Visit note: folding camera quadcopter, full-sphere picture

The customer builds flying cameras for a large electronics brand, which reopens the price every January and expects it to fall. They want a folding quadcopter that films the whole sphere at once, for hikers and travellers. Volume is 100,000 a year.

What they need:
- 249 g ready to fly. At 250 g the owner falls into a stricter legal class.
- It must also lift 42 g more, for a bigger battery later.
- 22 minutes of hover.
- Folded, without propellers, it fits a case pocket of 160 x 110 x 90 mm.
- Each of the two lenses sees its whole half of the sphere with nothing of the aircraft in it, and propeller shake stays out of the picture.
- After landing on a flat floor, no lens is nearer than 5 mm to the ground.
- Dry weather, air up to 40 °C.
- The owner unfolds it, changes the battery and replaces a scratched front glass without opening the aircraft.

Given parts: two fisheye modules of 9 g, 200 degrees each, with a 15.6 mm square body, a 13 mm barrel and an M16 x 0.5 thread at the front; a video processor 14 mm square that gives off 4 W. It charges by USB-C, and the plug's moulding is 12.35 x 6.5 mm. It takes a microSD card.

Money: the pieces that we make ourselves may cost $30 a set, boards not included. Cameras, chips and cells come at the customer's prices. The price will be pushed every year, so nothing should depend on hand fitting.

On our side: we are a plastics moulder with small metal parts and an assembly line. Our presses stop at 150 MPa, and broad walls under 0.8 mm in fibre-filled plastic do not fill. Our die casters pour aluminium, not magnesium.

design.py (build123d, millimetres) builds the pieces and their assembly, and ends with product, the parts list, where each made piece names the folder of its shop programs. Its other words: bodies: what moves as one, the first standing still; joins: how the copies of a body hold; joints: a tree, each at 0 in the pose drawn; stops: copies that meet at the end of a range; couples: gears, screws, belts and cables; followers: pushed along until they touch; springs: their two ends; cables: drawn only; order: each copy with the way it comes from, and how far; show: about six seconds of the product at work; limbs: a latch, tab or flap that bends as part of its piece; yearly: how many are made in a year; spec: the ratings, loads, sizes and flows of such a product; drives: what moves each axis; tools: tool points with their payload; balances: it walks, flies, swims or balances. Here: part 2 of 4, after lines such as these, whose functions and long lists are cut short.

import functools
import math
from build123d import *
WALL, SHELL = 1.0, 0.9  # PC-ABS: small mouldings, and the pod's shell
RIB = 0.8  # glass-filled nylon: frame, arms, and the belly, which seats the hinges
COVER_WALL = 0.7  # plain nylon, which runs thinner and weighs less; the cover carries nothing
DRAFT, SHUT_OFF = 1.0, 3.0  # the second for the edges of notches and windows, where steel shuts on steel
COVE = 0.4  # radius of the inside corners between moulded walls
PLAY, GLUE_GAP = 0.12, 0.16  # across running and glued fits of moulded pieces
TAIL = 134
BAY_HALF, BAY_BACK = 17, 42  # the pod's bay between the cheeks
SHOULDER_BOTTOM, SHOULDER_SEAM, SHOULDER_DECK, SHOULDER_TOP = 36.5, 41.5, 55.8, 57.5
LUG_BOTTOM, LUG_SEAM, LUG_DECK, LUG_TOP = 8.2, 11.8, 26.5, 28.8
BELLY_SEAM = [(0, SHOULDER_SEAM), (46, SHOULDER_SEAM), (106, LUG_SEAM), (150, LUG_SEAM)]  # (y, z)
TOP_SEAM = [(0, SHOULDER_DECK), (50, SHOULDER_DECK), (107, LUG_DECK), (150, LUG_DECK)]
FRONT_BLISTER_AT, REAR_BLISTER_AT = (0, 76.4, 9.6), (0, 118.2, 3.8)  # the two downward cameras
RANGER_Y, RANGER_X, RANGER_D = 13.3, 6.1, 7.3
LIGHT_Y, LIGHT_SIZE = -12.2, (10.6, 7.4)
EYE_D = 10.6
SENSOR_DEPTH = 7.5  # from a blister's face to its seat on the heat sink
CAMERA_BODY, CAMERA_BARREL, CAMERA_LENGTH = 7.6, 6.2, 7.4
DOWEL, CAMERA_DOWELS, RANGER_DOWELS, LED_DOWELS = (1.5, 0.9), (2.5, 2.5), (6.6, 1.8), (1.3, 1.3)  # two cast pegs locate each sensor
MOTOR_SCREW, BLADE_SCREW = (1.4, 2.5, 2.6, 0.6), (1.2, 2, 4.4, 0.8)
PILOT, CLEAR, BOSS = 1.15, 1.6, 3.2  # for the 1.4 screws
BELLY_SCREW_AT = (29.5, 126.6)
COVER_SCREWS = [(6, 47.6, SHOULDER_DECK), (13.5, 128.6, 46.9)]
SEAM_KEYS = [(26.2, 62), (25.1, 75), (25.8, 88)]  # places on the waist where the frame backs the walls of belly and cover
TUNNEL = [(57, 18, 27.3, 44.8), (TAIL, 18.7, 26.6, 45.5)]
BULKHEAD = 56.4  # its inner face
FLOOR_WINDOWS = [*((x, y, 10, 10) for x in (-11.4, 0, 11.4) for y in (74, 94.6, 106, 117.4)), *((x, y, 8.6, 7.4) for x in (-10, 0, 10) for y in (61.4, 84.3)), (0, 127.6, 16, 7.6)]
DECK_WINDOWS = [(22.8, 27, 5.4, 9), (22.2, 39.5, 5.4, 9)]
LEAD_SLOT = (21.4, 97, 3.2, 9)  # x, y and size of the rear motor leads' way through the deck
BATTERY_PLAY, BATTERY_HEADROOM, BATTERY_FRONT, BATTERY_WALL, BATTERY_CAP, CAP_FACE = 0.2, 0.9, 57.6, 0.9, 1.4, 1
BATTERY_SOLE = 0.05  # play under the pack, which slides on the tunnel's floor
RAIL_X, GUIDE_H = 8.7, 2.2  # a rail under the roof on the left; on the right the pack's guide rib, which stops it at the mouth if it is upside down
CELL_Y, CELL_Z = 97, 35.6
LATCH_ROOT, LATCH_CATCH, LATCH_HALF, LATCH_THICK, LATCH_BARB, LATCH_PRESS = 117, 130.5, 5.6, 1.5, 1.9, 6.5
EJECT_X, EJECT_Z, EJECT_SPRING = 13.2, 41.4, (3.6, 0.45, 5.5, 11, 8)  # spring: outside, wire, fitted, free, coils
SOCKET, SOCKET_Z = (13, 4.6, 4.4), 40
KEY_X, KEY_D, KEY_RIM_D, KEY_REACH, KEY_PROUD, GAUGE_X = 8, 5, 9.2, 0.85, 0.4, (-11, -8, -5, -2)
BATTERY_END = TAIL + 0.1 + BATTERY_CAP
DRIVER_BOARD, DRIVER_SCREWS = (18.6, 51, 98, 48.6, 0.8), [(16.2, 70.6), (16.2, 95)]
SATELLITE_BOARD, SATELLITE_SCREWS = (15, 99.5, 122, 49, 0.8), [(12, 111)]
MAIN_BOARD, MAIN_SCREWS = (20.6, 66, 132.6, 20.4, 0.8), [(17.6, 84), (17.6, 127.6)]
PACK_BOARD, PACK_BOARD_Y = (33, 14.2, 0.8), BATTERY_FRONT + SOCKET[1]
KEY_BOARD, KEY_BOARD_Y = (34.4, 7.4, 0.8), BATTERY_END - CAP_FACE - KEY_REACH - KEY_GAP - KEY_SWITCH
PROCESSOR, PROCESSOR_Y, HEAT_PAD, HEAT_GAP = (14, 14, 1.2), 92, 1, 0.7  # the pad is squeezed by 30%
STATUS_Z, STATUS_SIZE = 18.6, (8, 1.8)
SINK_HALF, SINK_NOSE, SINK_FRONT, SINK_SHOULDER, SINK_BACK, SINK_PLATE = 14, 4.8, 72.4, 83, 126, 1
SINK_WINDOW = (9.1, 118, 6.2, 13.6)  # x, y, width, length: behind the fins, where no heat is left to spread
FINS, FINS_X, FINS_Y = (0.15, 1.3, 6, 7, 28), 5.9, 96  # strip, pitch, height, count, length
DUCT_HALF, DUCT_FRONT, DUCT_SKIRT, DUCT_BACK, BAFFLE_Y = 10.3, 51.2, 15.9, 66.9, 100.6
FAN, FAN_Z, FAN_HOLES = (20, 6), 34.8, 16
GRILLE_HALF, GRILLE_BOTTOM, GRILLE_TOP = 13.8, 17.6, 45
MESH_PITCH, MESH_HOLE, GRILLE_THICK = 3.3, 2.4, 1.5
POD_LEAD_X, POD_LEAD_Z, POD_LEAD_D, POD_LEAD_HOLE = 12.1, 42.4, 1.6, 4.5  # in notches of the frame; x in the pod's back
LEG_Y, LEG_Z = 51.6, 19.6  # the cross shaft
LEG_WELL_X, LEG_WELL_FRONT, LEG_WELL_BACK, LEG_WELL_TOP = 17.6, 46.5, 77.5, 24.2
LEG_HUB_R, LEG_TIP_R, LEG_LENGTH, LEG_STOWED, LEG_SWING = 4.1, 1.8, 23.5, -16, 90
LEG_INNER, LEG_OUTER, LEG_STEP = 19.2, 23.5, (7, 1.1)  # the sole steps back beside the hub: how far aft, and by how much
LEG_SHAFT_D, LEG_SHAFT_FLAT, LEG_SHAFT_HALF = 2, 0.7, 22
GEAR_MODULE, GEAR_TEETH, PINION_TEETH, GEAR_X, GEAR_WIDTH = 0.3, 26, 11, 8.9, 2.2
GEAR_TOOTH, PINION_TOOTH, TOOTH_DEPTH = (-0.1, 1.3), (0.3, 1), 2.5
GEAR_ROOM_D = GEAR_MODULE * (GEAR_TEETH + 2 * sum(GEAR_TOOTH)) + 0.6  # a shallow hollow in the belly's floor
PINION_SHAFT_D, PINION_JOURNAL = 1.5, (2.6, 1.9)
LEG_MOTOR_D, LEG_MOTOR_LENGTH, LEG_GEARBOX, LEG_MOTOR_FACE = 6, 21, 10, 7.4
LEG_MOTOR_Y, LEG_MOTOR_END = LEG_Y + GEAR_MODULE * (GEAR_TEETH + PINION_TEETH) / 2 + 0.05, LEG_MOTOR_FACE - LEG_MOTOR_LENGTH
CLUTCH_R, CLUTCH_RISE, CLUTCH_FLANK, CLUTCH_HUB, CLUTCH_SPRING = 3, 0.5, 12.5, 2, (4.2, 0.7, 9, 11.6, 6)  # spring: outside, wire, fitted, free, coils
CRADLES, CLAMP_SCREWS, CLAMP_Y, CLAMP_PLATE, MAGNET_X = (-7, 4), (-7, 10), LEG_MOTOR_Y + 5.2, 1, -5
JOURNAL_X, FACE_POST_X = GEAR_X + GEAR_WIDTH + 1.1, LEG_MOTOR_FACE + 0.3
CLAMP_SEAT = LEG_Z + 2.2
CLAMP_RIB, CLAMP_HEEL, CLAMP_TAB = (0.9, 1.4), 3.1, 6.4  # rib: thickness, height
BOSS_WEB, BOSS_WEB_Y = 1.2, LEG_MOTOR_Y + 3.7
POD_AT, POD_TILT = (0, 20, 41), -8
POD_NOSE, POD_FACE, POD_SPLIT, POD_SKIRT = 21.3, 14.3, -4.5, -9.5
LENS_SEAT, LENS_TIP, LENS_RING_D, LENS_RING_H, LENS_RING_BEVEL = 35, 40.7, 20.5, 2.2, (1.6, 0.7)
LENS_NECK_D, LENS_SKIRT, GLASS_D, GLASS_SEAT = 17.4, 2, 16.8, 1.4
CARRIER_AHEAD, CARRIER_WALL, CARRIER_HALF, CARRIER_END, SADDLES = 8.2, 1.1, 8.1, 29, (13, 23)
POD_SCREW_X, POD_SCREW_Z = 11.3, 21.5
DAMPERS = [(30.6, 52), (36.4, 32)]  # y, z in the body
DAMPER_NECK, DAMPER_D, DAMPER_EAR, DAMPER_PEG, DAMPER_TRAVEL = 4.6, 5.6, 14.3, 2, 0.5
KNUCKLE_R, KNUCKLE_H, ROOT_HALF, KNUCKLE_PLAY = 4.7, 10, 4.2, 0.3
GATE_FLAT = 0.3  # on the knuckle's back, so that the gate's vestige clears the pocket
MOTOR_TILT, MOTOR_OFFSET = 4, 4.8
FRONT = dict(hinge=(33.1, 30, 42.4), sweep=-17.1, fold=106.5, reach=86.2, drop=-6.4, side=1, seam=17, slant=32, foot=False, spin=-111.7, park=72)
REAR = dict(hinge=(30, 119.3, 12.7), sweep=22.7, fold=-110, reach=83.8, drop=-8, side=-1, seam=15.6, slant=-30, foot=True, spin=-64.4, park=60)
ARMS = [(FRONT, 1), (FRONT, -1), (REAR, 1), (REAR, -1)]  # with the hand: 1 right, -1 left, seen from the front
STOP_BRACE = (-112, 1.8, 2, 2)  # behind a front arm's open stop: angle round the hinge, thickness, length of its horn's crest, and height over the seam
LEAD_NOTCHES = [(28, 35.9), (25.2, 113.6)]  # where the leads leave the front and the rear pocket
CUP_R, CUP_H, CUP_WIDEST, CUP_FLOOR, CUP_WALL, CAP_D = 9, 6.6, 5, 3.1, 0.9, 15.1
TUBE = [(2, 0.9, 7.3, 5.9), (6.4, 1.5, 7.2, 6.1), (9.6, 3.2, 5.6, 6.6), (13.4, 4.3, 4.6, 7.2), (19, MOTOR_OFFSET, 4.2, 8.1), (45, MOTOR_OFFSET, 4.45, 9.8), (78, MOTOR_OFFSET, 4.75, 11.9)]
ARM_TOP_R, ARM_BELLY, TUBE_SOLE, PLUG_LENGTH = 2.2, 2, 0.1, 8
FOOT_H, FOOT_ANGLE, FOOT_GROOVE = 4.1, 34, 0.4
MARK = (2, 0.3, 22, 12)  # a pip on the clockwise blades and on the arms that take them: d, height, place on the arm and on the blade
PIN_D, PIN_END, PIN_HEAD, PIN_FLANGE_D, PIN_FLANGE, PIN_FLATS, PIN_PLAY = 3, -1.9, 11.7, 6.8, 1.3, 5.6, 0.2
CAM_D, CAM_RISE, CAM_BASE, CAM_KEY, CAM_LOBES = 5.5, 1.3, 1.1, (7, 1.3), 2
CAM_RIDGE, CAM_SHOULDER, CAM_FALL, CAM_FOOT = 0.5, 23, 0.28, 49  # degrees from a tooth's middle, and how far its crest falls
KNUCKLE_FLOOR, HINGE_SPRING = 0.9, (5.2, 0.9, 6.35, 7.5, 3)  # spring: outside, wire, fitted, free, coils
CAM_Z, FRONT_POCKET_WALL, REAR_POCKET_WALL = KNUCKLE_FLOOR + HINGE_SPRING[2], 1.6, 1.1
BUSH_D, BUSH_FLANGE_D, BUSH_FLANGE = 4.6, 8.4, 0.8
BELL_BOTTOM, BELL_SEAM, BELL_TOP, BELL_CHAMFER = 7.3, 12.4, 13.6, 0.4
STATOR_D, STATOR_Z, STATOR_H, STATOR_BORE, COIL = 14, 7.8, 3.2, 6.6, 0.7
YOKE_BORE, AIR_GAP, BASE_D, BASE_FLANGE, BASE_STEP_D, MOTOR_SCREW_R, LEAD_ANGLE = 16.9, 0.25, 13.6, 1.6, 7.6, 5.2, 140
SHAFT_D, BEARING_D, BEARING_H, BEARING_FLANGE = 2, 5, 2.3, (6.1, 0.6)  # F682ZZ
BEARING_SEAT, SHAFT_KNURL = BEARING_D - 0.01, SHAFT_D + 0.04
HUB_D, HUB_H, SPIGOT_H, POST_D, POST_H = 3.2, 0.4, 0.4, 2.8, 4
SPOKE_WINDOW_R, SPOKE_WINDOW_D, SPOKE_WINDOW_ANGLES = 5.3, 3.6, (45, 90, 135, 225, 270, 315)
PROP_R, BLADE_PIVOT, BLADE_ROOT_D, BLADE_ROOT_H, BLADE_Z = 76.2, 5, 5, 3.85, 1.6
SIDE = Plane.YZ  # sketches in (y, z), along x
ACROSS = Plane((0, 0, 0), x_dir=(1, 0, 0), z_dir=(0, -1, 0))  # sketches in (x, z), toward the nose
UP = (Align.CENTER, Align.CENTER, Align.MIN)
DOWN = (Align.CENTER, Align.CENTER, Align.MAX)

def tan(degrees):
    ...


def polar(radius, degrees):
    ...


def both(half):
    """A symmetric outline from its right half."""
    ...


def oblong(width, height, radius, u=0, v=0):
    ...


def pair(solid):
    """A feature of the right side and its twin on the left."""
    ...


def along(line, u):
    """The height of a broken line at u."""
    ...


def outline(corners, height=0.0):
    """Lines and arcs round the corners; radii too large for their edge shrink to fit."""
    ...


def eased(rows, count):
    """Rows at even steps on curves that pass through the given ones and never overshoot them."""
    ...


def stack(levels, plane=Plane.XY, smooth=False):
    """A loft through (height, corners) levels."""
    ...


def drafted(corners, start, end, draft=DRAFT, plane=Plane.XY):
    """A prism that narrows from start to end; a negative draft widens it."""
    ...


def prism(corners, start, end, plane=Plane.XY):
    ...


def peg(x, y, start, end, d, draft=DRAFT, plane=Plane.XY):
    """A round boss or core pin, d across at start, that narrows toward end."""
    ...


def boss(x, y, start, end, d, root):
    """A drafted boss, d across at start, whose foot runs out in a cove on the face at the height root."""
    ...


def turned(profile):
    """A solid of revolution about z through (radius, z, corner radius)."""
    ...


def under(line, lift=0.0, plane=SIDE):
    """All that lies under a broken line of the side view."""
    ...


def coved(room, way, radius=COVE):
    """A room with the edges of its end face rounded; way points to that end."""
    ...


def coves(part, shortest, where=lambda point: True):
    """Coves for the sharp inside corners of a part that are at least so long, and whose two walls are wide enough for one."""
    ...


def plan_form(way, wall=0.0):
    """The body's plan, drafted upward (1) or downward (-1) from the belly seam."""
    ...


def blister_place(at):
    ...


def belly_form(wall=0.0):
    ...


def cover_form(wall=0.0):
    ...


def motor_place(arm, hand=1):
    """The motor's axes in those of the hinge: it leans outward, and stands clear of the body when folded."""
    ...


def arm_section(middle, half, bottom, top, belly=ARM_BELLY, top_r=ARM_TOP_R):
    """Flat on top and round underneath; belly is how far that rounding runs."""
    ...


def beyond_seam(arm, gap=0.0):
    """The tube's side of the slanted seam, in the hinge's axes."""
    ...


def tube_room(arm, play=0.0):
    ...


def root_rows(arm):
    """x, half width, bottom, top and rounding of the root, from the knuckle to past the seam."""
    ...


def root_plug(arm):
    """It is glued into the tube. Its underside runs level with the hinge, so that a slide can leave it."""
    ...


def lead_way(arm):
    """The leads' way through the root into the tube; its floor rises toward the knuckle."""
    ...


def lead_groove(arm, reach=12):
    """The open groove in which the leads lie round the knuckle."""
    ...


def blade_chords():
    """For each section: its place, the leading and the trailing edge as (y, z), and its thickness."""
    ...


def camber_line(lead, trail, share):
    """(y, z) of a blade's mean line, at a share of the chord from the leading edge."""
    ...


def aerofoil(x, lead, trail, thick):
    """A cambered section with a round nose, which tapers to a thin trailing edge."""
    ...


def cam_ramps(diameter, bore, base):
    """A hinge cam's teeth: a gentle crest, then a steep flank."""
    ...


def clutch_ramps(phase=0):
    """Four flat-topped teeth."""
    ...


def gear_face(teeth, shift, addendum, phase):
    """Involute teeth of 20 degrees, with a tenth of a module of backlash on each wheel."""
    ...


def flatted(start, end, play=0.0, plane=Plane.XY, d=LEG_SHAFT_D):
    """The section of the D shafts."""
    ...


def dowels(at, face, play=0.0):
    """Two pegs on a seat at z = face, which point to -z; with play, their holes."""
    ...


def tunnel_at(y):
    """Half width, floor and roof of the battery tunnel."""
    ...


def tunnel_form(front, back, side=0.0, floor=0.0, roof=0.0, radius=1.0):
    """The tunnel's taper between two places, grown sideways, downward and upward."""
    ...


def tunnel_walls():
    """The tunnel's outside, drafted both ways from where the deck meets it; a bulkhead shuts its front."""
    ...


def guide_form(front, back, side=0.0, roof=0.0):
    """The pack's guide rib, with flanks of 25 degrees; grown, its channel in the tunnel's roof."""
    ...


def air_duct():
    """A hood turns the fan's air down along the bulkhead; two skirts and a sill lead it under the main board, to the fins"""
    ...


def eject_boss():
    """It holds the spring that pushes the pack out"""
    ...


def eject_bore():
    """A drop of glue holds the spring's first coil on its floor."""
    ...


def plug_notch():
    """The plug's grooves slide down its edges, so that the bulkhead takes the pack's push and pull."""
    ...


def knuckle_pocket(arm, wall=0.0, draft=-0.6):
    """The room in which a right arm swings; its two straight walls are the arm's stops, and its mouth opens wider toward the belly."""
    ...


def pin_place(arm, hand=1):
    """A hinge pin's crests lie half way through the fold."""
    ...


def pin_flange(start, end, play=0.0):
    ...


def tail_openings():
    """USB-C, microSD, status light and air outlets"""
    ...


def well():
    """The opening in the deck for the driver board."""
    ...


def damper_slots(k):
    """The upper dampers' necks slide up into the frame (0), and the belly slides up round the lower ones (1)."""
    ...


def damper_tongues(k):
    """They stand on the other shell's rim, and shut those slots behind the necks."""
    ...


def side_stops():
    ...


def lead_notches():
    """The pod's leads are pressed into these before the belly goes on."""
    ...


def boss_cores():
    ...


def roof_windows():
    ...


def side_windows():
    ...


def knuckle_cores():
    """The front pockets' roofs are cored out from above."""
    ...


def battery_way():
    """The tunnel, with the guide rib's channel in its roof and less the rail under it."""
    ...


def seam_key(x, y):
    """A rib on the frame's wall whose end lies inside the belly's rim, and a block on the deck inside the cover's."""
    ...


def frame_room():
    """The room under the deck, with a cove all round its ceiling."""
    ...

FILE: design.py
def make_frame():
    with BuildPart() as frame:
        add((plan_form(1) & under(TOP_SEAM)).cut(under(BELLY_SEAM)))
        slot = drafted(both([(tunnel_at(y)[0] + 0.5, y, 0) for y in (TUNNEL[0][0] + 0.3, TAIL + 2)]), 0, 60, 0)
        pockets = pair(knuckle_pocket(FRONT, FRONT_POCKET_WALL, 0.6)) + pair(knuckle_pocket(REAR, REAR_POCKET_WALL, 0.6))
        add(frame_room().fuse(plan_form(1, RIB) & slot).cut(*pockets), mode=Mode.SUBTRACT)
        add([peg(way * BELLY_SCREW_AT[0], BELLY_SCREW_AT[1], LUG_DECK - 0.4, LUG_SEAM, 4.6, 0.6) for way in (1, -1)])
        add([side & plan_form(1, RIB / 2) for side in pair(drafted(oblong(3.2, 4, 0, BELLY_SCREW_AT[0] + 0.3, BELLY_SCREW_AT[1] + 3), LUG_DECK - 0.4, LUG_SEAM, 0.6))])
        add(well(), mode=Mode.SUBTRACT)
        add(tunnel_walls())
        add(guide_form(BULKHEAD - 0.2, TAIL, PLAY + RIB * 0.7, BATTERY_PLAY + RIB))
        add([*air_duct(), eject_boss(), *side_stops(), *damper_tongues(1)])
        add(pair(drafted(oblong(RIB + 0.1, DAMPER_NECK + 0.2, 0, BAY_HALF + RIB, DAMPERS[1][0]), SHOULDER_DECK - RIB / 2, SHOULDER_SEAM, 0.55)))  # ribs above the tongues
        add([side for x, y in SEAM_KEYS for key in seam_key(x, y) for side in pair(key)])
        add(coves(frame.part, 7))
        add([side for arm in (FRONT, REAR) for side in pair(coved(knuckle_pocket(arm), (0, 0, 1), KNUCKLE_PLAY))], mode=Mode.SUBTRACT)
        for arm, (x, y) in zip((FRONT, REAR), LEAD_NOTCHES):
            add(pair(drafted(oblong(4.6, 5, 0, x, y), arm["hinge"][2] - 2, arm["hinge"][2] + 7.2)), mode=Mode.SUBTRACT)

        # bosses for three boards and for the cover
        for board, screws in ((DRIVER_BOARD, DRIVER_SCREWS), (SATELLITE_BOARD, SATELLITE_SCREWS)):
            add([boss(way * x, y, tunnel_at(y)[2] + 0.4, board[3], BOSS + 0.2, tunnel_at(y)[2] + RIB) for x, y in screws for way in (1, -1)])
        add([peg(way * (x - 0.2), y, tunnel_at(y)[1] - 0.4, MAIN_BOARD[3] + MAIN_BOARD[4], BOSS + 0.4) for x, y in MAIN_SCREWS for way in (1, -1)])
        x, y, z = COVER_SCREWS[1]
        add([boss(way * x, y, tunnel_at(y)[2] + 0.4, z, BOSS + 0.8, tunnel_at(y)[2] + RIB) for way in (1, -1)])
        add([battery_way(), eject_bore(), plug_notch()], mode=Mode.SUBTRACT)

        # lattice floor and roof
        with BuildSketch(Plane.XY.offset(24)):
            for x, y, width, length in FLOOR_WINDOWS:
                with Locations((x, y)):
                    RectangleRounded(width, length, 1.5)
            with Locations([(way * 12.6, COVER_SCREWS[1][1]) for way in (1, -1)]):
                RectangleRounded(5.6, 5, 1.5)  # the driver's way to the cover screws
        extrude(amount=5, mode=Mode.SUBTRACT)
        add([side for x, y, width, length in DECK_WINDOWS for side in pair(prism(oblong(width, length, 2, x, y), SHOULDER_DECK - 1.2, SHOULDER_DECK + 1))], mode=Mode.SUBTRACT)
        add(roof_windows() + side_windows() + knuckle_cores() + damper_slots(0) + lead_notches() + boss_cores() + tail_openings(), mode=Mode.SUBTRACT)
        add([pin_place(arm, hand) * pin_flange(PIN_HEAD, PIN_HEAD + 3, PIN_PLAY) for arm, hand in ARMS], mode=Mode.SUBTRACT)
        add(pair(prism(oblong(LEAD_SLOT[2], LEAD_SLOT[3], 1, *LEAD_SLOT[:2]), 24, 40)), mode=Mode.SUBTRACT)

        # holes
        holes = [peg(way * arm["hinge"][0], arm["hinge"][1], arm["hinge"][2] + 9, arm["hinge"][2] + 13, CAM_D + PIN_PLAY, 0) for arm, way in ARMS]
        for way in (1, -1):
            holes += [peg(way * x, y, DRIVER_BOARD[3] + 2, 44, PILOT, 0) for x, y in DRIVER_SCREWS + SATELLITE_SCREWS]
            holes += [peg(way * x, y, MAIN_BOARD[3], MAIN_BOARD[3] + 4.8, PILOT, 0) for x, y in MAIN_SCREWS]
            holes += [peg(way * x, y, z - 2.5, z + 1, CLEAR, 0) for x, y, z in COVER_SCREWS]
            holes.append(peg(way * BELLY_SCREW_AT[0], BELLY_SCREW_AT[1], LUG_SEAM - 1, LUG_SEAM + 4.4, 1.3, 0))
        add(holes, mode=Mode.SUBTRACT)
    return frame.part


def belly_outer_cuts():
    """Screw head recesses and the sensors' windows."""
    cuts = []
    for way in (1, -1):
        cuts.append(peg(way * FRONT["hinge"][0], FRONT["hinge"][1], SHOULDER_BOTTOM - 1, SHOULDER_BOTTOM + 1, 4.6, 18))
        cuts.append(peg(way * BELLY_SCREW_AT[0], BELLY_SCREW_AT[1], LUG_BOTTOM - 1, LUG_BOTTOM + 1, 4.2, 12))
    front, rear = blister_place(FRONT_BLISTER_AT), blister_place(REAR_BLISTER_AT)
    eye = turned([(0, -0.5, 0), (EYE_D / 2 + 1, -0.5, 0), ((EYE_D + GLUE_GAP) / 2, 0.45, 0), ((EYE_D + GLUE_GAP) / 2, 1.3, 0), (0, 1.3, 0)])
    cuts += [front * eye, rear * eye, *(front * peg(way * RANGER_X, RANGER_Y, -0.5, 1.3, RANGER_D + 1, 7) for way in (1, -1))]
    return cuts + [rear * drafted(oblong(*LIGHT_SIZE, 3.4, 0, LIGHT_Y), 1.3, -0.5, -7)]


def shaft_holes():
    return pair(peg(LEG_Y, LEG_Z, LEG_WELL_X + 1.5, LEG_WELL_X - 2.8, LEG_SHAFT_D + PLAY, 0, SIDE))


def stop_brace():
    """A rib from the right front hinge seat, with a horn behind the frame's pocket wall: it ties the arm's open stop to the pin's lower end."""
    angle, thick, crest, high = STOP_BRACE
    face, sill, top = KNUCKLE_R + KNUCKLE_PLAY + FRONT_POCKET_WALL - 0.1, SHOULDER_SEAM - 0.5, SHOULDER_SEAM + high
    lean, end = (top - sill) * tan(DRAFT), face + crest + top - SHOULDER_BOTTOM
    side = [(BUSH_D / 2, SHOULDER_BOTTOM, 0), (end, SHOULDER_BOTTOM, 0), (face + crest, top, 0.6), (face + lean, top, 0.6), (face, sill, COVE), (BUSH_D / 2, sill, 0)]
    rib = prism(side, -thick, thick, ACROSS) & drafted(oblong(2 * end + 1, thick, 0), SHOULDER_BOTTOM - 1, top + 1, 0.6)
    return Pos(*FRONT["hinge"][:2]) * Rot(0, 0, angle) * rib


def make_belly():
    with BuildPart() as belly:
        add(belly_form() & under(BELLY_SEAM))
        add(belly_form(RIB), mode=Mode.SUBTRACT)
        add(peg(LEG_Y, LEG_Z, GEAR_X - CLUTCH_RISE - 0.3, GEAR_X + GEAR_WIDTH + 0.3, GEAR_ROOM_D, 0, SIDE), mode=Mode.SUBTRACT)

        # hinge seats, shaft bearings and the leg motor's cradle
        inside = []
        for way in (1, -1):
            for (x, y, z), floor in ((FRONT["hinge"], SHOULDER_BOTTOM), (REAR["hinge"], LUG_BOTTOM)):
                inside.append(peg(way * x, y, floor + 0.3, z - BUSH_FLANGE, 7.8))
            inside.append(peg(way * BELLY_SCREW_AT[0], BELLY_SCREW_AT[1], LUG_BOTTOM + 0.3, LUG_SEAM, 5.6))
            inside.append(drafted(oblong(4.6, 4, 0, way * (BELLY_SCREW_AT[0] + 0.8), BELLY_SCREW_AT[1] + 2.4), LUG_BOTTOM + 0.3, LUG_SEAM))
            inside.append(drafted(oblong(2, 5, 0.5, way * (LEG_WELL_X - 1.4), LEG_Y), 12, LEG_Z + 2.6))
        inside += pair(stop_brace())
        inside += [drafted(oblong(1.7, LEG_MOTOR_D + 1.4, 0.3, x, LEG_MOTOR_Y + 1.3), 11, LEG_Z - 0.4) for x in CRADLES]
        inside += [peg(x, CLAMP_Y, 11, CLAMP_SEAT, BOSS + 0.4) for x in CLAMP_SCREWS]
        journal_top = LEG_Z + PINION_JOURNAL[0] / 2 - 0.1
        for x, thick, front, top in ((FACE_POST_X, 1.8, LEG_MOTOR_Y - 1.4, LEG_Z - 1.3), (JOURNAL_X, 1.9, LEG_MOTOR_Y - 2.25, journal_top)):
            inside.append(drafted(oblong(thick, BOSS_WEB_Y - front, 0.3, x, (BOSS_WEB_Y + front) / 2), 11, top))
        inside.append(drafted(oblong(JOURNAL_X - FACE_POST_X + 2.2, BOSS_WEB, 0, (JOURNAL_X + FACE_POST_X) / 2, BOSS_WEB_Y), 11, journal_top, 0.55))
        inside.append(drafted(oblong(BOSS_WEB, CLAMP_HEEL, 0.3, CLAMP_SCREWS[1], CLAMP_Y + CLAMP_HEEL / 2), 11, CLAMP_SEAT, 0.55))

        # a baffle round the fins, so that the air goes through them
        inside += pair(drafted(oblong(9.2, RIB + 0.25, 0, SINK_HALF + 5, BAFFLE_Y), 6, MAIN_BOARD[3] - 0.6, 0.55))
        inside.append(drafted(oblong(2 * SINK_HALF + 2, RIB + 0.15, 0, 0, BAFFLE_Y), 4, sink_top() - SINK_PLATE - FINS[2] - 0.3, 0.55))
        add([feature & belly_form(RIB / 2) for feature in inside])
        add(coves(belly.part, 5))
        add(leg_motor_place() * leg_motor_form(0.02), mode=Mode.SUBTRACT)
        r = (PINION_JOURNAL[0] + PLAY) / 2
        add(prism([(LEG_MOTOR_Y - r, LEG_Z - r, r), (LEG_MOTOR_Y + r, LEG_Z - r, r), (LEG_MOTOR_Y + r + 0.05, LEG_Z + 3, 0), (LEG_MOTOR_Y - r - 0.05, LEG_Z + 3, 0)], JOURNAL_X - 1.2, JOURNAL_X + 1.2, SIDE), mode=Mode.SUBTRACT)
        add(peg(LEG_MOTOR_Y, LEG_Z, JOURNAL_X - 1.2, JOURNAL_X + 1.2, 2 * r, 0, SIDE), mode=Mode.SUBTRACT)
        add([peg(x, CLAMP_Y, CLAMP_SEAT + 1, CLAMP_SEAT - 3.6, PILOT, 0) for x in CLAMP_SCREWS], mode=Mode.SUBTRACT)
        for way in (1, -1):
            add(peg(way * FRONT["hinge"][0], FRONT["hinge"][1], 43, FRONT["hinge"][2] + PIN_END, BUSH_D + PLAY, 0), mode=Mode.SUBTRACT)
            add(peg(way * REAR["hinge"][0], REAR["hinge"][1], 13, LUG_BOTTOM + 1.4, BUSH_D + PLAY, 0), mode=Mode.SUBTRACT)
        with BuildSketch():
            with Locations([(way * x, y) for x, y in (FRONT["hinge"][:2], BELLY_SCREW_AT) for way in (1, -1)]):
                Circle(0.9)
        extrude(amount=43, mode=Mode.SUBTRACT)
        add(belly_outer_cuts() + shaft_holes(), mode=Mode.SUBTRACT)
        add([intake(), *damper_slots(1)], mode=Mode.SUBTRACT)
        add(damper_tongues(0))
    return belly.part


def intake():
    """The air intake behind the pod."""
    low, top = GRILLE_HALF - 0.5, GRILLE_TOP + 1
    return prism(both([(low, GRILLE_BOTTOM, 4), (low + (top - GRILLE_BOTTOM) * tan(SHUT_OFF), top, 0)]), -BAY_BACK - 4, 2.5 - BAY_BACK, ACROSS)


def battery_door():
    half, _, roof = tunnel_at(TAIL)
    top, guide = roof + RIB + 0.15, battery_top(TAIL) + GUIDE_H + BATTERY_PLAY + RIB + 0.15
    side, foot = half + 0.95, half + 0.95 + (top - 20) * tan(SHUT_OFF)
    corners = [(foot, 20, 0), (side, top, 0.4), (RAIL_X + 2.4, top, 0), (RAIL_X + 1.6, guide, 0), (RAIL_X - 1.6, guide, 0), (RAIL_X - 2.4, top, 0), (-side, top, 0.4), (-foot, 20, 0)]
    return prism(corners, -TAIL - 2, 2.4 - TAIL, ACROSS)


def make_top_cover():
    with BuildPart() as cover:
        add(cover_form().cut(under(TOP_SEAM)))
        add(cover_form(COVER_WALL), mode=Mode.SUBTRACT)
        add([peg(way * x, y, z, 64, BOSS, -DRAFT) & cover_form(COVER_WALL / 2) for x, y, z in COVER_SCREWS for way in (1, -1)])
        add([peg(way * x, y, z - 1, z + depth, PILOT, 0) for (x, y, z), depth in zip(COVER_SCREWS, (3.5, 4)) for way in (1, -1)], mode=Mode.SUBTRACT)
        add(battery_door(), mode=Mode.SUBTRACT)
    return cover.part


def grille_place():
    """It lies against the inside of the belly's front wall; its z points aft."""
    return Location((0, BAY_BACK + RIB + 0.15, SHOULDER_SEAM), (DRAFT, 0, 0)) * Pos(0, 0, FAN_Z - SHOULDER_SEAM) * Rot(-90, 0, 0) * Rot(0, 0, 180)


def make_grille():
    """Its cells are open before the fan and blind beside it, so that the air cannot turn back; two wide notches clear the pod's leads."""
    low, high = GRILLE_BOTTOM + 0.1 - FAN_Z, GRILLE_TOP - FAN_Z
    leads, fixings = ([(way * u, v) for way in (1, -1)] for u, v in ((POD_LEAD_X, POD_LEAD_Z - FAN_Z), (FAN_HOLES / 2, -FAN_HOLES / 2)))
    cells = [((i + j % 2 / 2) * MESH_PITCH, low + 2.1 + j * MESH_PITCH * 0.866) for j in range(9) for i in range(-4, 5)]
    cells = [(u, v) for u, v in cells if abs(u) < GRILLE_HALF - (2 if v < low + 6 else 1 if v < leads[0][1] - 3 else 4.4) and all(math.dist((u, v), hole) > 2.9 for hole in fixings)]
    with BuildPart() as grille:
        with BuildSketch():
            add(Face(outline(both([(GRILLE_HALF - 0.5, low, 4), (GRILLE_HALF - 0.5, low + 6.2, 0), (GRILLE_HALF + 0.6, low + 6.2, 0.4), (GRILLE_HALF + 1.5, high, 2)]))))
            with Locations([(u + math.copysign(1, u), v + 8) for u, v in leads]):
                RectangleRounded(POD_LEAD_D + 3.6, 16 + POD_LEAD_D + 0.6, 1, mode=Mode.SUBTRACT)
            with Locations(fixings):
                Circle(CLEAR / 2, mode=Mode.SUBTRACT)
        extrude(amount=GRILLE_THICK)
        for depth, reach in ((0.5, GRILLE_HALF * 2), (GRILLE_THICK, FAN[0] / 2 - 0.6)):
            with BuildSketch():
                with Locations([cell for cell in cells if math.hypot(*cell) < reach]):
                    RegularPolygon(MESH_HOLE / 2, 6, major_radius=False, rotation=30)
            extrude(amount=depth, mode=Mode.SUBTRACT)
    return grille.part


def make_eye_bezel():
    with BuildPart() as bezel:
        add(turned([(CAMERA_BARREL / 2 + 0.3, 0.9, 0), (EYE_D / 2 - 0.9, 0.5, 0), (EYE_D / 2 - 0.8, 0.25, 0), (EYE_D / 2, 0.25, 0), (EYE_D / 2, 1.8, 0), (CAMERA_BARREL / 2 + 0.3, 1.8, 0)]))
    return bezel.part


def make_light_lens():
    with BuildPart() as lens:
        add(drafted(oblong(LIGHT_SIZE[0] - GLUE_GAP, LIGHT_SIZE[1] - GLUE_GAP, 3.4), RIB + 0.02, 0, 0.5))
        with BuildSketch(Plane.XY.offset(RIB + 0.02)):
            RectangleRounded(LIGHT_SIZE[0] + 1.4, LIGHT_SIZE[1] + 1.4, 4)
        extrude(amount=1)
    return lens.part


def make_status_lens():
    """The tail light's window"""
    with BuildPart() as lens:
        with BuildSketch():
            RectangleRounded(STATUS_SIZE[0] - GLUE_GAP, STATUS_SIZE[1] - GLUE_GAP, 0.8)
        extrude(amount=2.6)
    return lens.part

def sink_top():
    return MAIN_BOARD[3] - PROCESSOR[2] - HEAT_GAP


def sink_hollow(grown=0.0):
    """The rear pedestal is cored out from above."""
    floor = blister_place(REAR_BLISTER_AT) * prism(oblong(60, 60, 0), SENSOR_DEPTH + SINK_PLATE - grown, 30)
    return drafted(oblong(7.6 + 2 * grown, 18.4 + 2 * grown, 1, 0, REAR_BLISTER_AT[1] - 4.6), sink_top() + 0.5, 9, 3.5) & floor


def make_heat_sink():
    """It spreads the processor's heat to the fins, and holds the belly sensors in line"""
    top, front, rear = sink_top(), blister_place(FRONT_BLISTER_AT), blister_place(REAR_BLISTER_AT)
    bottom = top - SINK_PLATE
    with BuildPart() as sink:
        with BuildSketch(Plane.XY.offset(bottom)):
            add(Face(outline(both([(SINK_NOSE, SINK_FRONT, 1.5), (SINK_NOSE, SINK_SHOULDER, 0), (SINK_HALF, SINK_SHOULDER, 0), (SINK_HALF, SINK_BACK, 0)]))))
            for x, y in MAIN_SCREWS:
                with Locations((0, y)):
                    SlotCenterToCenter(2 * x, 4.2)
            with Locations([(way * SINK_WINDOW[0], SINK_WINDOW[1]) for way in (1, -1)]):
                RectangleRounded(*SINK_WINDOW[2:], 1.5, mode=Mode.SUBTRACT)
        extrude(amount=SINK_PLATE)
        add([peg(way * x, y, top, MAIN_BOARD[3], 3.8, 3) for x, y in MAIN_SCREWS for way in (1, -1)])
        seats = front * prism(oblong(60, 60, 0), SENSOR_DEPTH, 30), rear * prism(oblong(60, 60, 0), SENSOR_DEPTH, 30)
        add(drafted(oblong(8, 8, 1, 0, FRONT_BLISTER_AT[1] + 0.8), top - 0.3, 14, 3) & seats[0])
        add([side & seats[0] for side in pair(drafted(oblong(3, 6.6, 1, RANGER_DOWELS[0], FRONT_BLISTER_AT[1] + RANGER_Y + 0.7), top - 0.3, 14, 3))])
        add(drafted(oblong(9.6, 20.4, 1.8, 0, REAR_BLISTER_AT[1] - 4.6), top - 0.3, 9, 3) & seats[1])
        for place, pegs in ((front, CAMERA_DOWELS), (rear, CAMERA_DOWELS), (front * Pos(0, RANGER_Y), RANGER_DOWELS), (rear * Pos(0, LIGHT_Y), LED_DOWELS)):
            add([place * dowel for dowel in dowels(pegs, SENSOR_DEPTH)])
        add(sink_hollow(), mode=Mode.SUBTRACT)
        with BuildSketch(Plane.XY.offset(bottom - 1)):
            with Locations([(way * x, y) for x, y in MAIN_SCREWS for way in (1, -1)]):
                Circle(CLEAR / 2)
        extrude(amount=5, mode=Mode.SUBTRACT)
    return sink.part


def make_fins():
    """A wave of strip; the two of them have 55 cm2"""
    strip, pitch, high, count, length = FINS
    with BuildPart() as fins:
        with BuildSketch(Plane.XZ):
            with Locations([(k * pitch, high / 2) for k in range(count)]):
                Rectangle(strip, high)
            with Locations([((k + 0.5) * pitch, strip / 2 if k % 2 else high - strip / 2) for k in range(count - 1)]):
                Rectangle(pitch, strip)
        extrude(amount=-length)
    return fins.part


# ---------------------------------------------------------------- legs

def leg_motor_place():
    """z of the gearmotor points to the right; its face lies clear of the clutch's lift."""
    return Plane((LEG_MOTOR_FACE, LEG_MOTOR_Y, LEG_Z), x_dir=(0, 1, 0), z_dir=(1, 0, 0)).location


def on_leg_shaft(x):
    return Plane((x, LEG_Y, LEG_Z), x_dir=(0, 1, 0), z_dir=(1, 0, 0)).location


def leg_motor_form(play=0.0):
    return prism(oblong(LEG_MOTOR_D + play, LEG_MOTOR_D + play, 1), -LEG_GEARBOX, 0).fuse(peg(0, 0, -LEG_MOTOR_LENGTH, -1, LEG_MOTOR_D - 0.1 + play, 0))


def leg_side(hub, tip, start=0.0, end=LEG_LENGTH):
    """The leg's outline round a hub and a tip circle, as corners in (y, z) about the shaft."""
    lean = math.degrees(math.asin((hub - tip) / (end - start)))
    corner = lambda at, r, degrees, spread: (*(a + b for a, b in zip(polar(at, LEG_STOWED), polar(r / math.cos(math.radians(spread)), LEG_STOWED + degrees))), r)
    return [corner(end, tip, -45 + lean / 2, 45 - lean / 2), corner(end, tip, 45 - lean / 2, 45 - lean / 2), corner(start, hub, 135 - lean / 2, 45 + lean / 2), corner(start, hub, 225 + lean / 2, 45 + lean / 2)]


def leg_step():
    return prism([(-6, -8, 0), (LEG_STEP[0] - 1.6, -8, 0), (LEG_STEP[0] + 0.6, -3.3, 0.8), (-6, -2.6, 0)], LEG_INNER - 1, LEG_INNER + LEG_STEP[1], SIDE)


def make_right_leg():
    with BuildPart() as leg:
        add(drafted(leg_side(LEG_HUB_R, LEG_TIP_R), LEG_INNER, LEG_OUTER + 1, DRAFT, SIDE))
        add(prism([(LEG_INNER - 1, -6, 0), (LEG_OUTER, -6, 0), (LEG_OUTER, 4, 20), (LEG_OUTER - 1.6, 26, 0), (LEG_INNER + 0.8, 26, 0), (LEG_INNER - 0.02, 9, 0)], -14, 8), mode=Mode.INTERSECT)
        add(leg_step(), mode=Mode.SUBTRACT)
        add(peg(0, 0, LEG_INNER + 0.5, LEG_WELL_X + 0.35, 5, DRAFT, SIDE))
        add(drafted(leg_side(2.3, 1, 6, 19), LEG_INNER - 1, LEG_INNER + 1.9, DRAFT, SIDE), mode=Mode.SUBTRACT)
        add(flatted(LEG_WELL_X, LEG_SHAFT_HALF + 0.2, PLAY, SIDE), mode=Mode.SUBTRACT)
    return leg.part


def make_left_leg():
    return mirror(make_right_leg(), Plane.YZ)


def make_leg_pinion():
    """Its journal runs in the belly, so that the gearmotor's shaft carries no side load."""
    with BuildPart() as pinion:
        extrude(gear_face(PINION_TEETH, *PINION_TOOTH, 180 + 180 / PINION_TEETH), amount=GEAR_WIDTH, dir=(0, 0, 1))
        Cylinder(PINION_JOURNAL[0] / 2, GEAR_WIDTH + PINION_JOURNAL[1], align=UP)
        add(flatted(-1, GEAR_WIDTH + 3, PLAY, d=PINION_SHAFT_D), mode=Mode.SUBTRACT)
    return pinion.part


def make_leg_gear():
    """It turns the shaft only through its face ramps, which ratchet when a leg is moved by hand."""
    with BuildPart() as gear:
        extrude(gear_face(GEAR_TEETH, *GEAR_TOOTH, 0), amount=GEAR_WIDTH, dir=(0, 0, 1))
        Cylinder((LEG_SHAFT_D + PLAY) / 2, 3 * GEAR_WIDTH, mode=Mode.SUBTRACT)
        add(Pos(0, 0, GEAR_WIDTH - 0.2) * clutch_ramps())
    return gear.part


def make_clutch_hub():
    with BuildPart() as hub:
        Cylinder(CLUTCH_R + 0.2, CLUTCH_HUB - 0.1, align=UP)
        add(flatted(-1, CLUTCH_HUB + 1, PLAY), mode=Mode.SUBTRACT)
        add(Pos(0, 0, CLUTCH_HUB - 0.3) * clutch_ramps(45))
    return hub.part


def make_motor_clamp():
    """It holds the leg motor in its cradle and the Hall sensor over the magnet"""
    top, end = LEG_Z + LEG_MOTOR_D / 2, LEG_MOTOR_END
    right, heel = JOURNAL_X + 1, CLAMP_Y + CLAMP_HEEL - LEG_MOTOR_Y
    with BuildPart() as clamp:
        with BuildSketch(Plane.XY.offset(top)):
            plan = [(end - 1.4, -4.2, 1), (LEG_MOTOR_FACE - 1, -4.2, 1), (LEG_MOTOR_FACE - 1, -2.1, 0.5), (right, -2.1, 0.5),
                    (right, heel, 0.5), (right - CLAMP_TAB, heel, 0.5), (right - CLAMP_TAB, 3.2, 1), (end - 1.4, 3.2, 1)]
            add(Face(outline([(x, LEG_MOTOR_Y + y, r) for x, y, r in plan])))
            with Locations((CLAMP_SCREWS[0], CLAMP_Y - 2)):
                SlotCenterToCenter(4, BOSS + 0.8, 90)
            with Locations((MAGNET_X, LEG_Y + 2)):
                RectangleRounded(5, 6, 1)
        extrude(amount=CLAMP_PLATE)
        add(drafted(oblong(1.2, 3.2, 0.3, end - 0.65, LEG_MOTOR_Y), top + 0.5, LEG_Z + 1.4, 0.5))  # the motor's end stop
        add(peg(CLAMP_SCREWS[0], CLAMP_Y, top + 0.5, CLAMP_SEAT, BOSS + 0.4))
        add(drafted(oblong(BOSS, 2 * CLAMP_HEEL - 0.4, 0.8, CLAMP_SCREWS[1], CLAMP_Y), top + 0.5, CLAMP_SEAT))  # it stands on the boss and on its heel
        add([drafted(oblong(CLAMP_RIB[0], heel + 1.7, 0.3, x, LEG_MOTOR_Y + (heel - 2.1) / 2), top + 0.5, top + CLAMP_PLATE + CLAMP_RIB[1]) for x in (FACE_POST_X, JOURNAL_X)])
        add(drafted(oblong(1.6, 3.2, 0.3, JOURNAL_X, LEG_MOTOR_Y), top + 0.5, LEG_Z + (PINION_JOURNAL[0] + PLAY) / 2, 0.5))  # it shuts the pinion's bearing
        add(drafted(oblong(4, 1.1, 0.3, LEG_MOTOR_FACE - 4.6, LEG_MOTOR_Y - LEG_MOTOR_D / 2 - 0.6), top + 0.5, LEG_Z + 1.8, 0.5))
        add([peg(x, CLAMP_Y, LEG_Z, top + 2, CLEAR, 0) for x in CLAMP_SCREWS], mode=Mode.SUBTRACT)
    return clamp.part


def make_spring(outside, wire, fitted, *_):
    """A coil spring, as the sleeve that it fills"""
    with BuildPart() as spring:
        Cylinder(outside / 2, fitted, align=UP)
        Cylinder(outside / 2 - wire, fitted, align=UP, mode=Mode.SUBTRACT)
    return spring.part


def make_clutch_spring():
    return make_spring(*CLUTCH_SPRING)


def make_eject_spring():
    return make_spring(*EJECT_SPRING)


# ---------------------------------------------------------------- battery

def battery_form(front, back, wall=0.0):
    return tunnel_form(front, back, -BATTERY_PLAY - wall, -BATTERY_SOLE - wall, -BATTERY_HEADROOM - wall, 2.4 - wall)


def battery_top(y):
    return tunnel_at(y)[2] - BATTERY_HEADROOM


def latch_slits():
    middle, widen = LATCH_HALF + 0.5, (TAIL + 6 - LATCH_ROOT) * tan(0.55)
    return pair(prism([(middle - 0.35, LATCH_ROOT, 0.3), (middle + 0.35, LATCH_ROOT, 0.3), (middle + 0.35 + widen, TAIL + 6, 0), (middle - 0.35 - widen, TAIL + 6, 0)], 42.4, 46))


def make_battery_case():
    end, rise = BATTERY_END + KEY_PROUD, LATCH_THICK - BATTERY_WALL
    with BuildPart() as case:
        add(battery_form(BATTERY_FRONT, end))
        add(guide_form(BATTERY_FRONT, end))
        add(coves(case.part, 10))
        tongue = [(LATCH_ROOT - 9, LATCH_HALF - 0.6, -0.1), (LATCH_ROOT - 2, LATCH_HALF + 0.3, rise), (end, LATCH_HALF + 0.5, rise)]
        add(stack([(-y, oblong(2 * half, high + 0.4, 0, 0, battery_top(y) + (high - 0.4) / 2)) for y, half, high in tongue], ACROSS))
        add(coved(battery_form(BATTERY_FRONT + BATTERY_WALL, end + 1, BATTERY_WALL), (0, -1, 0)), mode=Mode.SUBTRACT)
        add(pair(drafted(oblong(2, 1, 0, tunnel_at(PACK_BOARD_Y)[0] - 1.5, CELL_Z), -BATTERY_FRONT - 0.4, -PACK_BOARD_Y, 0.6, ACROSS)))  # the pack board's seats
        rims = [battery_form(y, y + 1, BATTERY_WALL - out).faces().sort_by(Axis.Y)[0] for y, out in ((TAIL - 0.25, -0.1), (TAIL + 0.2, 0.35))]
        lead_in = Solid.make_loft([rim.outer_wire() for rim in rims])  # for the cap's skirt and its cove
        add(prism(oblong(60, 60, 0, 0, 30), -end - 1, -TAIL - 0.1, ACROSS).fuse(lead_in).cut(prism(oblong(2 * LATCH_HALF + 1, 6, 0, 0, 45), -end - 2, 1 - TAIL, ACROSS)), mode=Mode.SUBTRACT)
        add(latch_slits(), mode=Mode.SUBTRACT)
        top = battery_top(LATCH_CATCH)
        barb = [(LATCH_CATCH - 5, top - 0.3, 0), (LATCH_CATCH, top - 0.3, 0), (LATCH_CATCH, top + LATCH_BARB, 0), (LATCH_CATCH - 0.6, top + LATCH_BARB, 0)]
        add(pair(prism(barb, LATCH_HALF - 2.4, LATCH_HALF - 0.2, SIDE)))
        add(prism(oblong(5.4, 3.2, 0.6, 0, top + 1.5), -end, -TAIL - 0.4, ACROSS))  # thumb pad
        add(prism(oblong(SOCKET[0] + GLUE_GAP, SOCKET[2] + GLUE_GAP, 0.4, 0, SOCKET_Z), -BATTERY_FRONT - 2, 1 - BATTERY_FRONT, ACROSS), mode=Mode.SUBTRACT)
    return case.part


def latch_trough(front, back, wall=0.0):
    """The room into which the latch is pressed; with a wall, the tray round it, which shuts the pack under the latch."""
    floor = lambda y: battery_top(y) - BATTERY_WALL - 0.2 - (y - LATCH_ROOT + 0.6) * tan(LATCH_PRESS - 0.5) - wall
    half = lambda y: LATCH_HALF + 1.05 + wall + (y - LATCH_ROOT) * tan(0.6)
    top = lambda y: battery_top(y) - BATTERY_WALL - GLUE_GAP / 2 - 0.03 if wall else 70
    return stack([(-y, oblong(2 * half(y), top(y) - floor(y), 0 if wall else COVE, 0, (top(y) + floor(y)) / 2)) for y in (front, back)], ACROSS)


def make_battery_cap():
    """Its lower edge is flush with the case, which leaves a USB-C plug its 12.35 x 6.5."""
    start = TAIL + 0.1
    with BuildPart() as cap:
        half, floor, roof = tunnel_at(TAIL)
        add(drafted(oblong(2 * half + 1.6, roof - floor + 0.7, 2.4, 0, (roof + floor + 0.7) / 2), -start, -BATTERY_END, 3, ACROSS))
        add(drafted(oblong(3.6, 3.6, 0.6, RAIL_X + 0.2, roof + 0.4), -start, -BATTERY_END, 3, ACROSS))  # over the guide rib's channel
        add(battery_form(KEY_BOARD_Y, start + 0.2, BATTERY_WALL + GLUE_GAP / 2) & prism(oblong(60, 60, 0, 0, 30), -start - 0.1, -KEY_BOARD_Y, ACROSS))
        fillet(cap.faces().filter_by(Axis.Y).sort_by(Axis.Y)[1].inner_wires()[0].edges(), COVE)
        add(coved(battery_form(KEY_BOARD_Y - 1, BATTERY_END - CAP_FACE, BATTERY_WALL + CAP_FACE), (0, 1, 0)), mode=Mode.SUBTRACT)
        add(latch_trough(LATCH_ROOT - 1.4, BATTERY_END - 0.2, BATTERY_WALL))
        add(coves(cap.part, 10))
        add(latch_trough(LATCH_ROOT - 2, BATTERY_END + 1), mode=Mode.SUBTRACT)
        with BuildSketch(ACROSS.offset(-KEY_BOARD_Y + 1)):
            with Locations((KEY_X, CELL_Z)):
                Circle(KEY_D / 2 + 0.2)
            with Locations([(x, CELL_Z) for x in GAUGE_X]):
                Circle(0.6)
        extrude(amount=-8, mode=Mode.SUBTRACT)
    return cap.part


def make_power_key():
    """Only its rim is glued; the web inside the rim gives, and the nub presses the switch."""
    with BuildPart() as key:
        Cylinder(KEY_RIM_D / 2, 0.8, align=DOWN)
        Cylinder(KEY_RIM_D / 2 - 0.8, 0.3, align=DOWN, mode=Mode.SUBTRACT)
        Cylinder(1.1, KEY_REACH, align=DOWN)
        with Locations((0, 0, -0.3)):
            Cylinder(KEY_D / 2, CAP_FACE + KEY_PROUD + 0.3, align=UP)
        fillet(key.edges().group_by(Axis.Z)[-1], 0.4)
    return key.part


# ---------------------------------------------------------------- arms and hinges

def motor_screws(side):
    return [polar(MOTOR_SCREW_R, side * LEAD_ANGLE + 60 + 120 * k) for k in range(3)]


@functools.cache
def arm_tube(front):
    """Tube and motor cup of a right arm, in the motor's axes."""
    arm = FRONT if front else REAR
    with BuildPart() as tube:
        add(turned([(0, -0.2, 0), (CUP_R - 0.1, -0.2, 1.7), (CUP_R, CUP_WIDEST, 0), (CUP_R - 0.05, CUP_H, 0), (0, CUP_H, 0)]))
        split(bisect_by=Plane.XY)
        add(stack([(-x, arm_section(arm["side"] * y, half, TUBE_SOLE, top)) for x, y, half, top in eased(TUBE, 30)], SIDE, smooth=True))
        add(motor_place(arm).inverse() * beyond_seam(arm, 0.1), mode=Mode.INTERSECT)
        if arm["foot"]:
            add(Rot(0, 0, FOOT_ANGLE) * stack([(-FOOT_H, oblong(1.4, 4.2, 0.6, CUP_R + 0.2)), (0.7 - FOOT_H, oblong(2.3, 5.6, 1, CUP_R + 0.15)), (CUP_WIDEST - 0.2, oblong(2.9, 7.2, 1.2, CUP_R))]))
            add([Rot(0, 0, FOOT_ANGLE) * stack([(z, oblong(FOOT_GROOVE, 1, 0, CUP_R + 0.2, way * y)) for z, y in ((-FOOT_H, 3), (0.6, 3.45))]) for way in (1, -1)], mode=Mode.SUBTRACT)
        add(peg(0, 0, CUP_FLOOR, CUP_H + 2, 2 * (CUP_R - CUP_WALL) - 0.1, -DRAFT), mode=Mode.SUBTRACT)
        add([peg(0, 0, -0.01, WALL, CAP_D + 0.3), peg(0, 0, 0.5, CUP_FLOOR - CUP_WALL, CAP_D - 1.4)], mode=Mode.SUBTRACT)
        with BuildSketch():
            Circle((BEARING_FLANGE[0] + PLAY) / 2)  # the lower bearing's flange centres the motor
            with Locations(motor_screws(arm["side"])):
                Circle(0.75)
        extrude(amount=CUP_H, mode=Mode.SUBTRACT)
        add(tube_room(arm), mode=Mode.SUBTRACT)
    return tube.part


def knuckle_bore():
    """The cartridge's bore, with two keyways for the sliding cam."""
    keyways = prism(oblong(CAM_KEY[0] + 0.2, CAM_KEY[1] + PLAY, 0), CAM_Z - 1, KNUCKLE_H + 1)
    return peg(0, 0, KNUCKLE_FLOOR, KNUCKLE_H + 1, CAM_D - 0.06, -0.55).fuse(keyways)


@functools.cache
def arm_root(front):
    """Knuckle and plug of a right arm, in the hinge's axes."""
    arm = FRONT if front else REAR
    with BuildPart() as root:
        add(turned([(0, 0, 0), (KNUCKLE_R - 0.15, 0, 0.4), (KNUCKLE_R, KNUCKLE_H - ARM_TOP_R, 0), (KNUCKLE_R - 0.05, KNUCKLE_H, 0.4), (0, KNUCKLE_H, 0)]))
        add(stack([(x, arm_section(0, half, bottom, top, belly)) for x, half, bottom, top, belly in eased(root_rows(arm), 18)], SIDE, smooth=True))
        add(beyond_seam(arm), mode=Mode.SUBTRACT)
        back, widest = GATE_FLAT - KNUCKLE_R, KNUCKLE_H - ARM_TOP_R
        flat = [(back + abs(z - widest) * tan(0.6), z, 0) for z in (-1, widest, KNUCKLE_H + 1)]
        add(prism([*flat, (back - 1, KNUCKLE_H + 1, 0), (back - 1, -1, 0)], -3, 3, ACROSS), mode=Mode.SUBTRACT)
        add(root_plug(arm) & beyond_seam(arm, -0.3))
        add([knuckle_bore(), lead_groove(arm), lead_way(arm)], mode=Mode.SUBTRACT)
        Cylinder((PIN_D + PLAY) / 2, 4, mode=Mode.SUBTRACT)
    return root.part


def marked(tube, y):
    """The tube of an arm that takes clockwise blades."""
    d, high, back, _ = MARK
    top = along([(row[0], row[3]) for row in TUBE], back)
    with BuildPart() as piece:
        add(tube)
        add(peg(-back, y, top - 0.4, top + high, d, 10))
    return piece.part


def make_front_right_tube():
    return marked(arm_tube(True), MOTOR_OFFSET)


def make_front_left_tube():
    return mirror(arm_tube(True), Plane.XZ)


def make_rear_right_tube():
    return arm_tube(False)


def make_rear_left_tube():
    return marked(mirror(arm_tube(False), Plane.XZ), MOTOR_OFFSET)


def make_front_right_root():
    return arm_root(True)


def make_front_left_root():
    return mirror(arm_root(True), Plane.XZ)


def make_rear_right_root():
    return arm_root(False)


def make_rear_left_root():
    return mirror(arm_root(False), Plane.XZ)


def make_motor_cap():
    with BuildPart() as cap:
        Cylinder(CAP_D / 2, WALL, align=UP)
        chamfer(cap.edges().group_by(Axis.Z)[0], 0.2)
    return cap.part


def cam_lift(arm):
    """How far the cam sinks on its way over the pin's teeth. At either stop it stands part way down a flank, and so presses on."""
    return 2 * CAM_FALL + (abs(arm["fold"]) / 2 - 2 * CAM_SHOULDER) * (CAM_RISE - CAM_FALL) / (CAM_FOOT - CAM_SHOULDER)


CAM_CREST = CAM_Z + CAM_BASE + CAM_RISE - cam_lift(FRONT)  # the lowest point of the pin's ramps


def cam_height(arm):
    return CAM_CREST + cam_lift(arm) - CAM_RISE - CAM_BASE - 0.02


def pin_core(grown=0.0):
    top, r = PIN_HEAD + PIN_FLANGE + 0.5, PIN_D / 2 - 0.7 + grown
    return turned([(0, top, 0), (0, PIN_END + 6.6 - grown, 0), (r - 0.1, PIN_END + 6.6 - grown, 0), (r, CAM_CREST + CAM_RISE + 0.8 - grown, 0), (r + 1, CAM_CREST + CAM_RISE + 0.8 - grown, 0), (r + 1.1, top, 0)])


def make_hinge_pin():
    """Pin and fixed cam in one; its flange is keyed in the frame"""
    with BuildPart() as pin:
        add(Pos(0, 0, PIN_HEAD + 0.2) * Rot(180, 0, 0) * cam_ramps(CAM_D, PIN_D - 0.2, PIN_HEAD + 0.2 - CAM_CREST - CAM_RISE))
        add(pin_flange(PIN_HEAD, PIN_HEAD + PIN_FLANGE))
        add(turned([(0, PIN_END, 0), (PIN_D / 2 - 0.3, PIN_END, 0), (PIN_D / 2, PIN_END + 0.3, 0), (PIN_D / 2, PIN_HEAD + 0.5, 0), (0, PIN_HEAD + 0.5, 0)]))
        add(turned([(0, PIN_END - 1, 0), (0.8, PIN_END - 1, 0), (0.8, PIN_END + 3.8, 0), (0.625, PIN_END + 3.8, 0), (0.625, PIN_END + 5, 0), (0, PIN_END + 5.37, 0)]), mode=Mode.SUBTRACT)  # M1.6
        add(pin_core(), mode=Mode.SUBTRACT)
    return pin.part


def make_hinge_cam():
    with BuildPart() as cam:
        add(cam_ramps(CAM_D - 0.1, PIN_D + PLAY, CAM_BASE))
        with BuildSketch():
            with GridLocations(CAM_KEY[0] - 1.2, 1, 2, 1):
                RectangleRounded(1.2, CAM_KEY[1], 0.2)
        extrude(amount=CAM_BASE)
    return cam.part


def make_hinge_spring():
    return make_spring(*HINGE_SPRING)


def make_hinge_bush():
    """The knuckle turns on its flange"""
    with BuildPart() as bush:
        Cylinder(BUSH_FLANGE_D / 2, BUSH_FLANGE, align=DOWN)
        Cylinder(BUSH_D / 2, -PIN_END, align=DOWN)
        chamfer(bush.edges().group_by(Axis.Z)[0], 0.15)
        Cylinder((PIN_D + PLAY) / 2, 8, mode=Mode.SUBTRACT)
    return bush.part


# ---------------------------------------------------------------- motors and propellers

BASE_TOP = STATOR_Z + STATOR_H
HUB_BOTTOM = BASE_TOP + BEARING_FLANGE[1]
LEAD_NOTCH_R, LEAD_NOTCH_D, NOTCHES = 7.2, 5, 3  # one takes the leads; the others save mass


def make_motor_base():
    with BuildPart() as base:
        with BuildSketch(Plane.XZ):
            Polygon((BEARING_SEAT / 2, CUP_FLOOR), (BASE_D / 2, CUP_FLOOR), (BASE_D / 2, CUP_FLOOR + BASE_FLANGE), (BASE_STEP_D / 2, CUP_FLOOR + BASE_FLANGE), (BASE_STEP_D / 2, STATOR_Z),
                    (STATOR_BORE / 2 - 0.015, STATOR_Z), (STATOR_BORE / 2 - 0.015, BASE_TOP - 0.2), (STATOR_BORE / 2 - 0.215, BASE_TOP), (BEARING_SEAT / 2, BASE_TOP), align=None)
        revolve()
        with BuildSketch(Plane.XY.offset(CUP_FLOOR)):
            with Locations(motor_screws(0)):
                Circle(MOTOR_SCREW[0] / 2)
            with PolarLocations(LEAD_NOTCH_R, NOTCHES):
                Circle(LEAD_NOTCH_D / 2)
        extrude(amount=BASE_FLANGE, mode=Mode.SUBTRACT)
    return base.part


def make_motor_top():
    with BuildPart() as top:
        with BuildSketch(Plane.XZ):
            Polygon((SHAFT_D / 2, HUB_BOTTOM), (HUB_D / 2 - 0.2, HUB_BOTTOM), (HUB_D / 2 + 0.2, HUB_BOTTOM + HUB_H), (YOKE_BORE / 2 - 0.015, BELL_SEAM - SPIGOT_H), (YOKE_BORE / 2 - 0.015, BELL_SEAM),
                    (CUP_R, BELL_SEAM), (CUP_R, BELL_TOP - BELL_CHAMFER), (CUP_R - BELL_CHAMFER, BELL_TOP), (SHAFT_D / 2, BELL_TOP), align=None)
        revolve()
        with Locations((0, 0, BELL_TOP)):
            with GridLocations(2 * BLADE_PIVOT, 1, 2, 1):
                Cylinder(POST_D / 2, POST_H, align=UP)
        with BuildSketch(Plane.XY.offset(HUB_BOTTOM)):
            with GridLocations(2 * BLADE_PIVOT, 1, 2, 1):
                Circle(BLADE_SCREW[0] / 2)
            with Locations([polar(SPOKE_WINDOW_R, a) for a in SPOKE_WINDOW_ANGLES]):
                Circle(SPOKE_WINDOW_D / 2)
        extrude(amount=8, mode=Mode.SUBTRACT)
    return top.part


@functools.cache
def make_anticlockwise_blade():
    with BuildPart() as blade:
        add(Solid.make_loft([aerofoil(*chord) for chord in blade_chords()]))
        Cylinder(BLADE_ROOT_D / 2, BLADE_ROOT_H, align=UP)
        Cylinder((POST_D + PLAY) / 2, 10, mode=Mode.SUBTRACT)
    return blade.part


def make_clockwise_blade():
    d, high, _, x = MARK
    _, lead, trail, thick = min(blade_chords(), key=lambda chord: abs(chord[0] - x))
    y, z = camber_line(lead, trail, 0.3)
    with BuildPart() as blade:
        add(mirror(make_anticlockwise_blade(), Plane.XZ, mode=Mode.PRIVATE))
        add(peg(x, -y, z + 0.1, z + thick / 2 + high, d, 10))
    return blade.part


# ---------------------------------------------------------------- pod

POD = Location(POD_AT, (POD_TILT, 0, 0))
POD_EAR = POD_SPLIT + CARRIER_WALL  # the carrier's ears lie between the shell's bosses and the back
POD_SCREWS = [(i * POD_SCREW_X, j * POD_SCREW_Z) for i in (1, -1) for j in (1, -1)]
EAR_FROM, EAR_TO = -9.8, 15.8  # the back's ears, along the lens axis


def in_pod(y, z):
    """A point of the body's side view as (y, z) of the pod."""
    p = (POD.inverse() * Pos(0, y, z)).position
    return p.Y, p.Z


def pod_rim():
    """The shell's rim, as a broken line of (z, ahead)."""
    return [(-40, POD_SPLIT), (0.2 - LENS_SEAT, POD_SPLIT), (4 - LENS_SEAT, POD_SKIRT), (LENS_SEAT - 4, POD_SKIRT), (LENS_SEAT - 0.2, POD_SPLIT), (40, POD_SPLIT)]


def behind_rim(lift=0.0):
    return prism([(30, -40, 0), (30, 40, 0), *((-ahead - lift, z, 0) for z, ahead in reversed(pod_rim()))], -30, 30, SIDE)


def pod_notches():
    """Open toward the back: for the two fisheyes, the back's round ends and its ears."""
    neck = LENS_NECK_D / 2 + 0.15
    lean = tan(SHUT_OFF)
    cuts = [prism(both([(neck * (1 - lean), -neck, neck - 0.3), (neck + 14 * lean, 14, 0)]), way * 30, way * 38) for way in (1, -1)]
    cuts += [prism([(11.4, -POD_SPLIT, 0), (11.6, 14, 0), (-11.6, 14, 0), (-11.4, -POD_SPLIT, 0)], way * 26, way * 38) for way in (1, -1)]
    wider = 0.2 + (14 + POD_SPLIT) * lean
    return cuts + pair(prism([(-POD_SPLIT, EAR_FROM - 0.2, 0), (14, EAR_FROM - wider, 0), (14, EAR_TO + wider, 0), (-POD_SPLIT, EAR_TO + 0.2, 0)], 12, 16, SIDE))
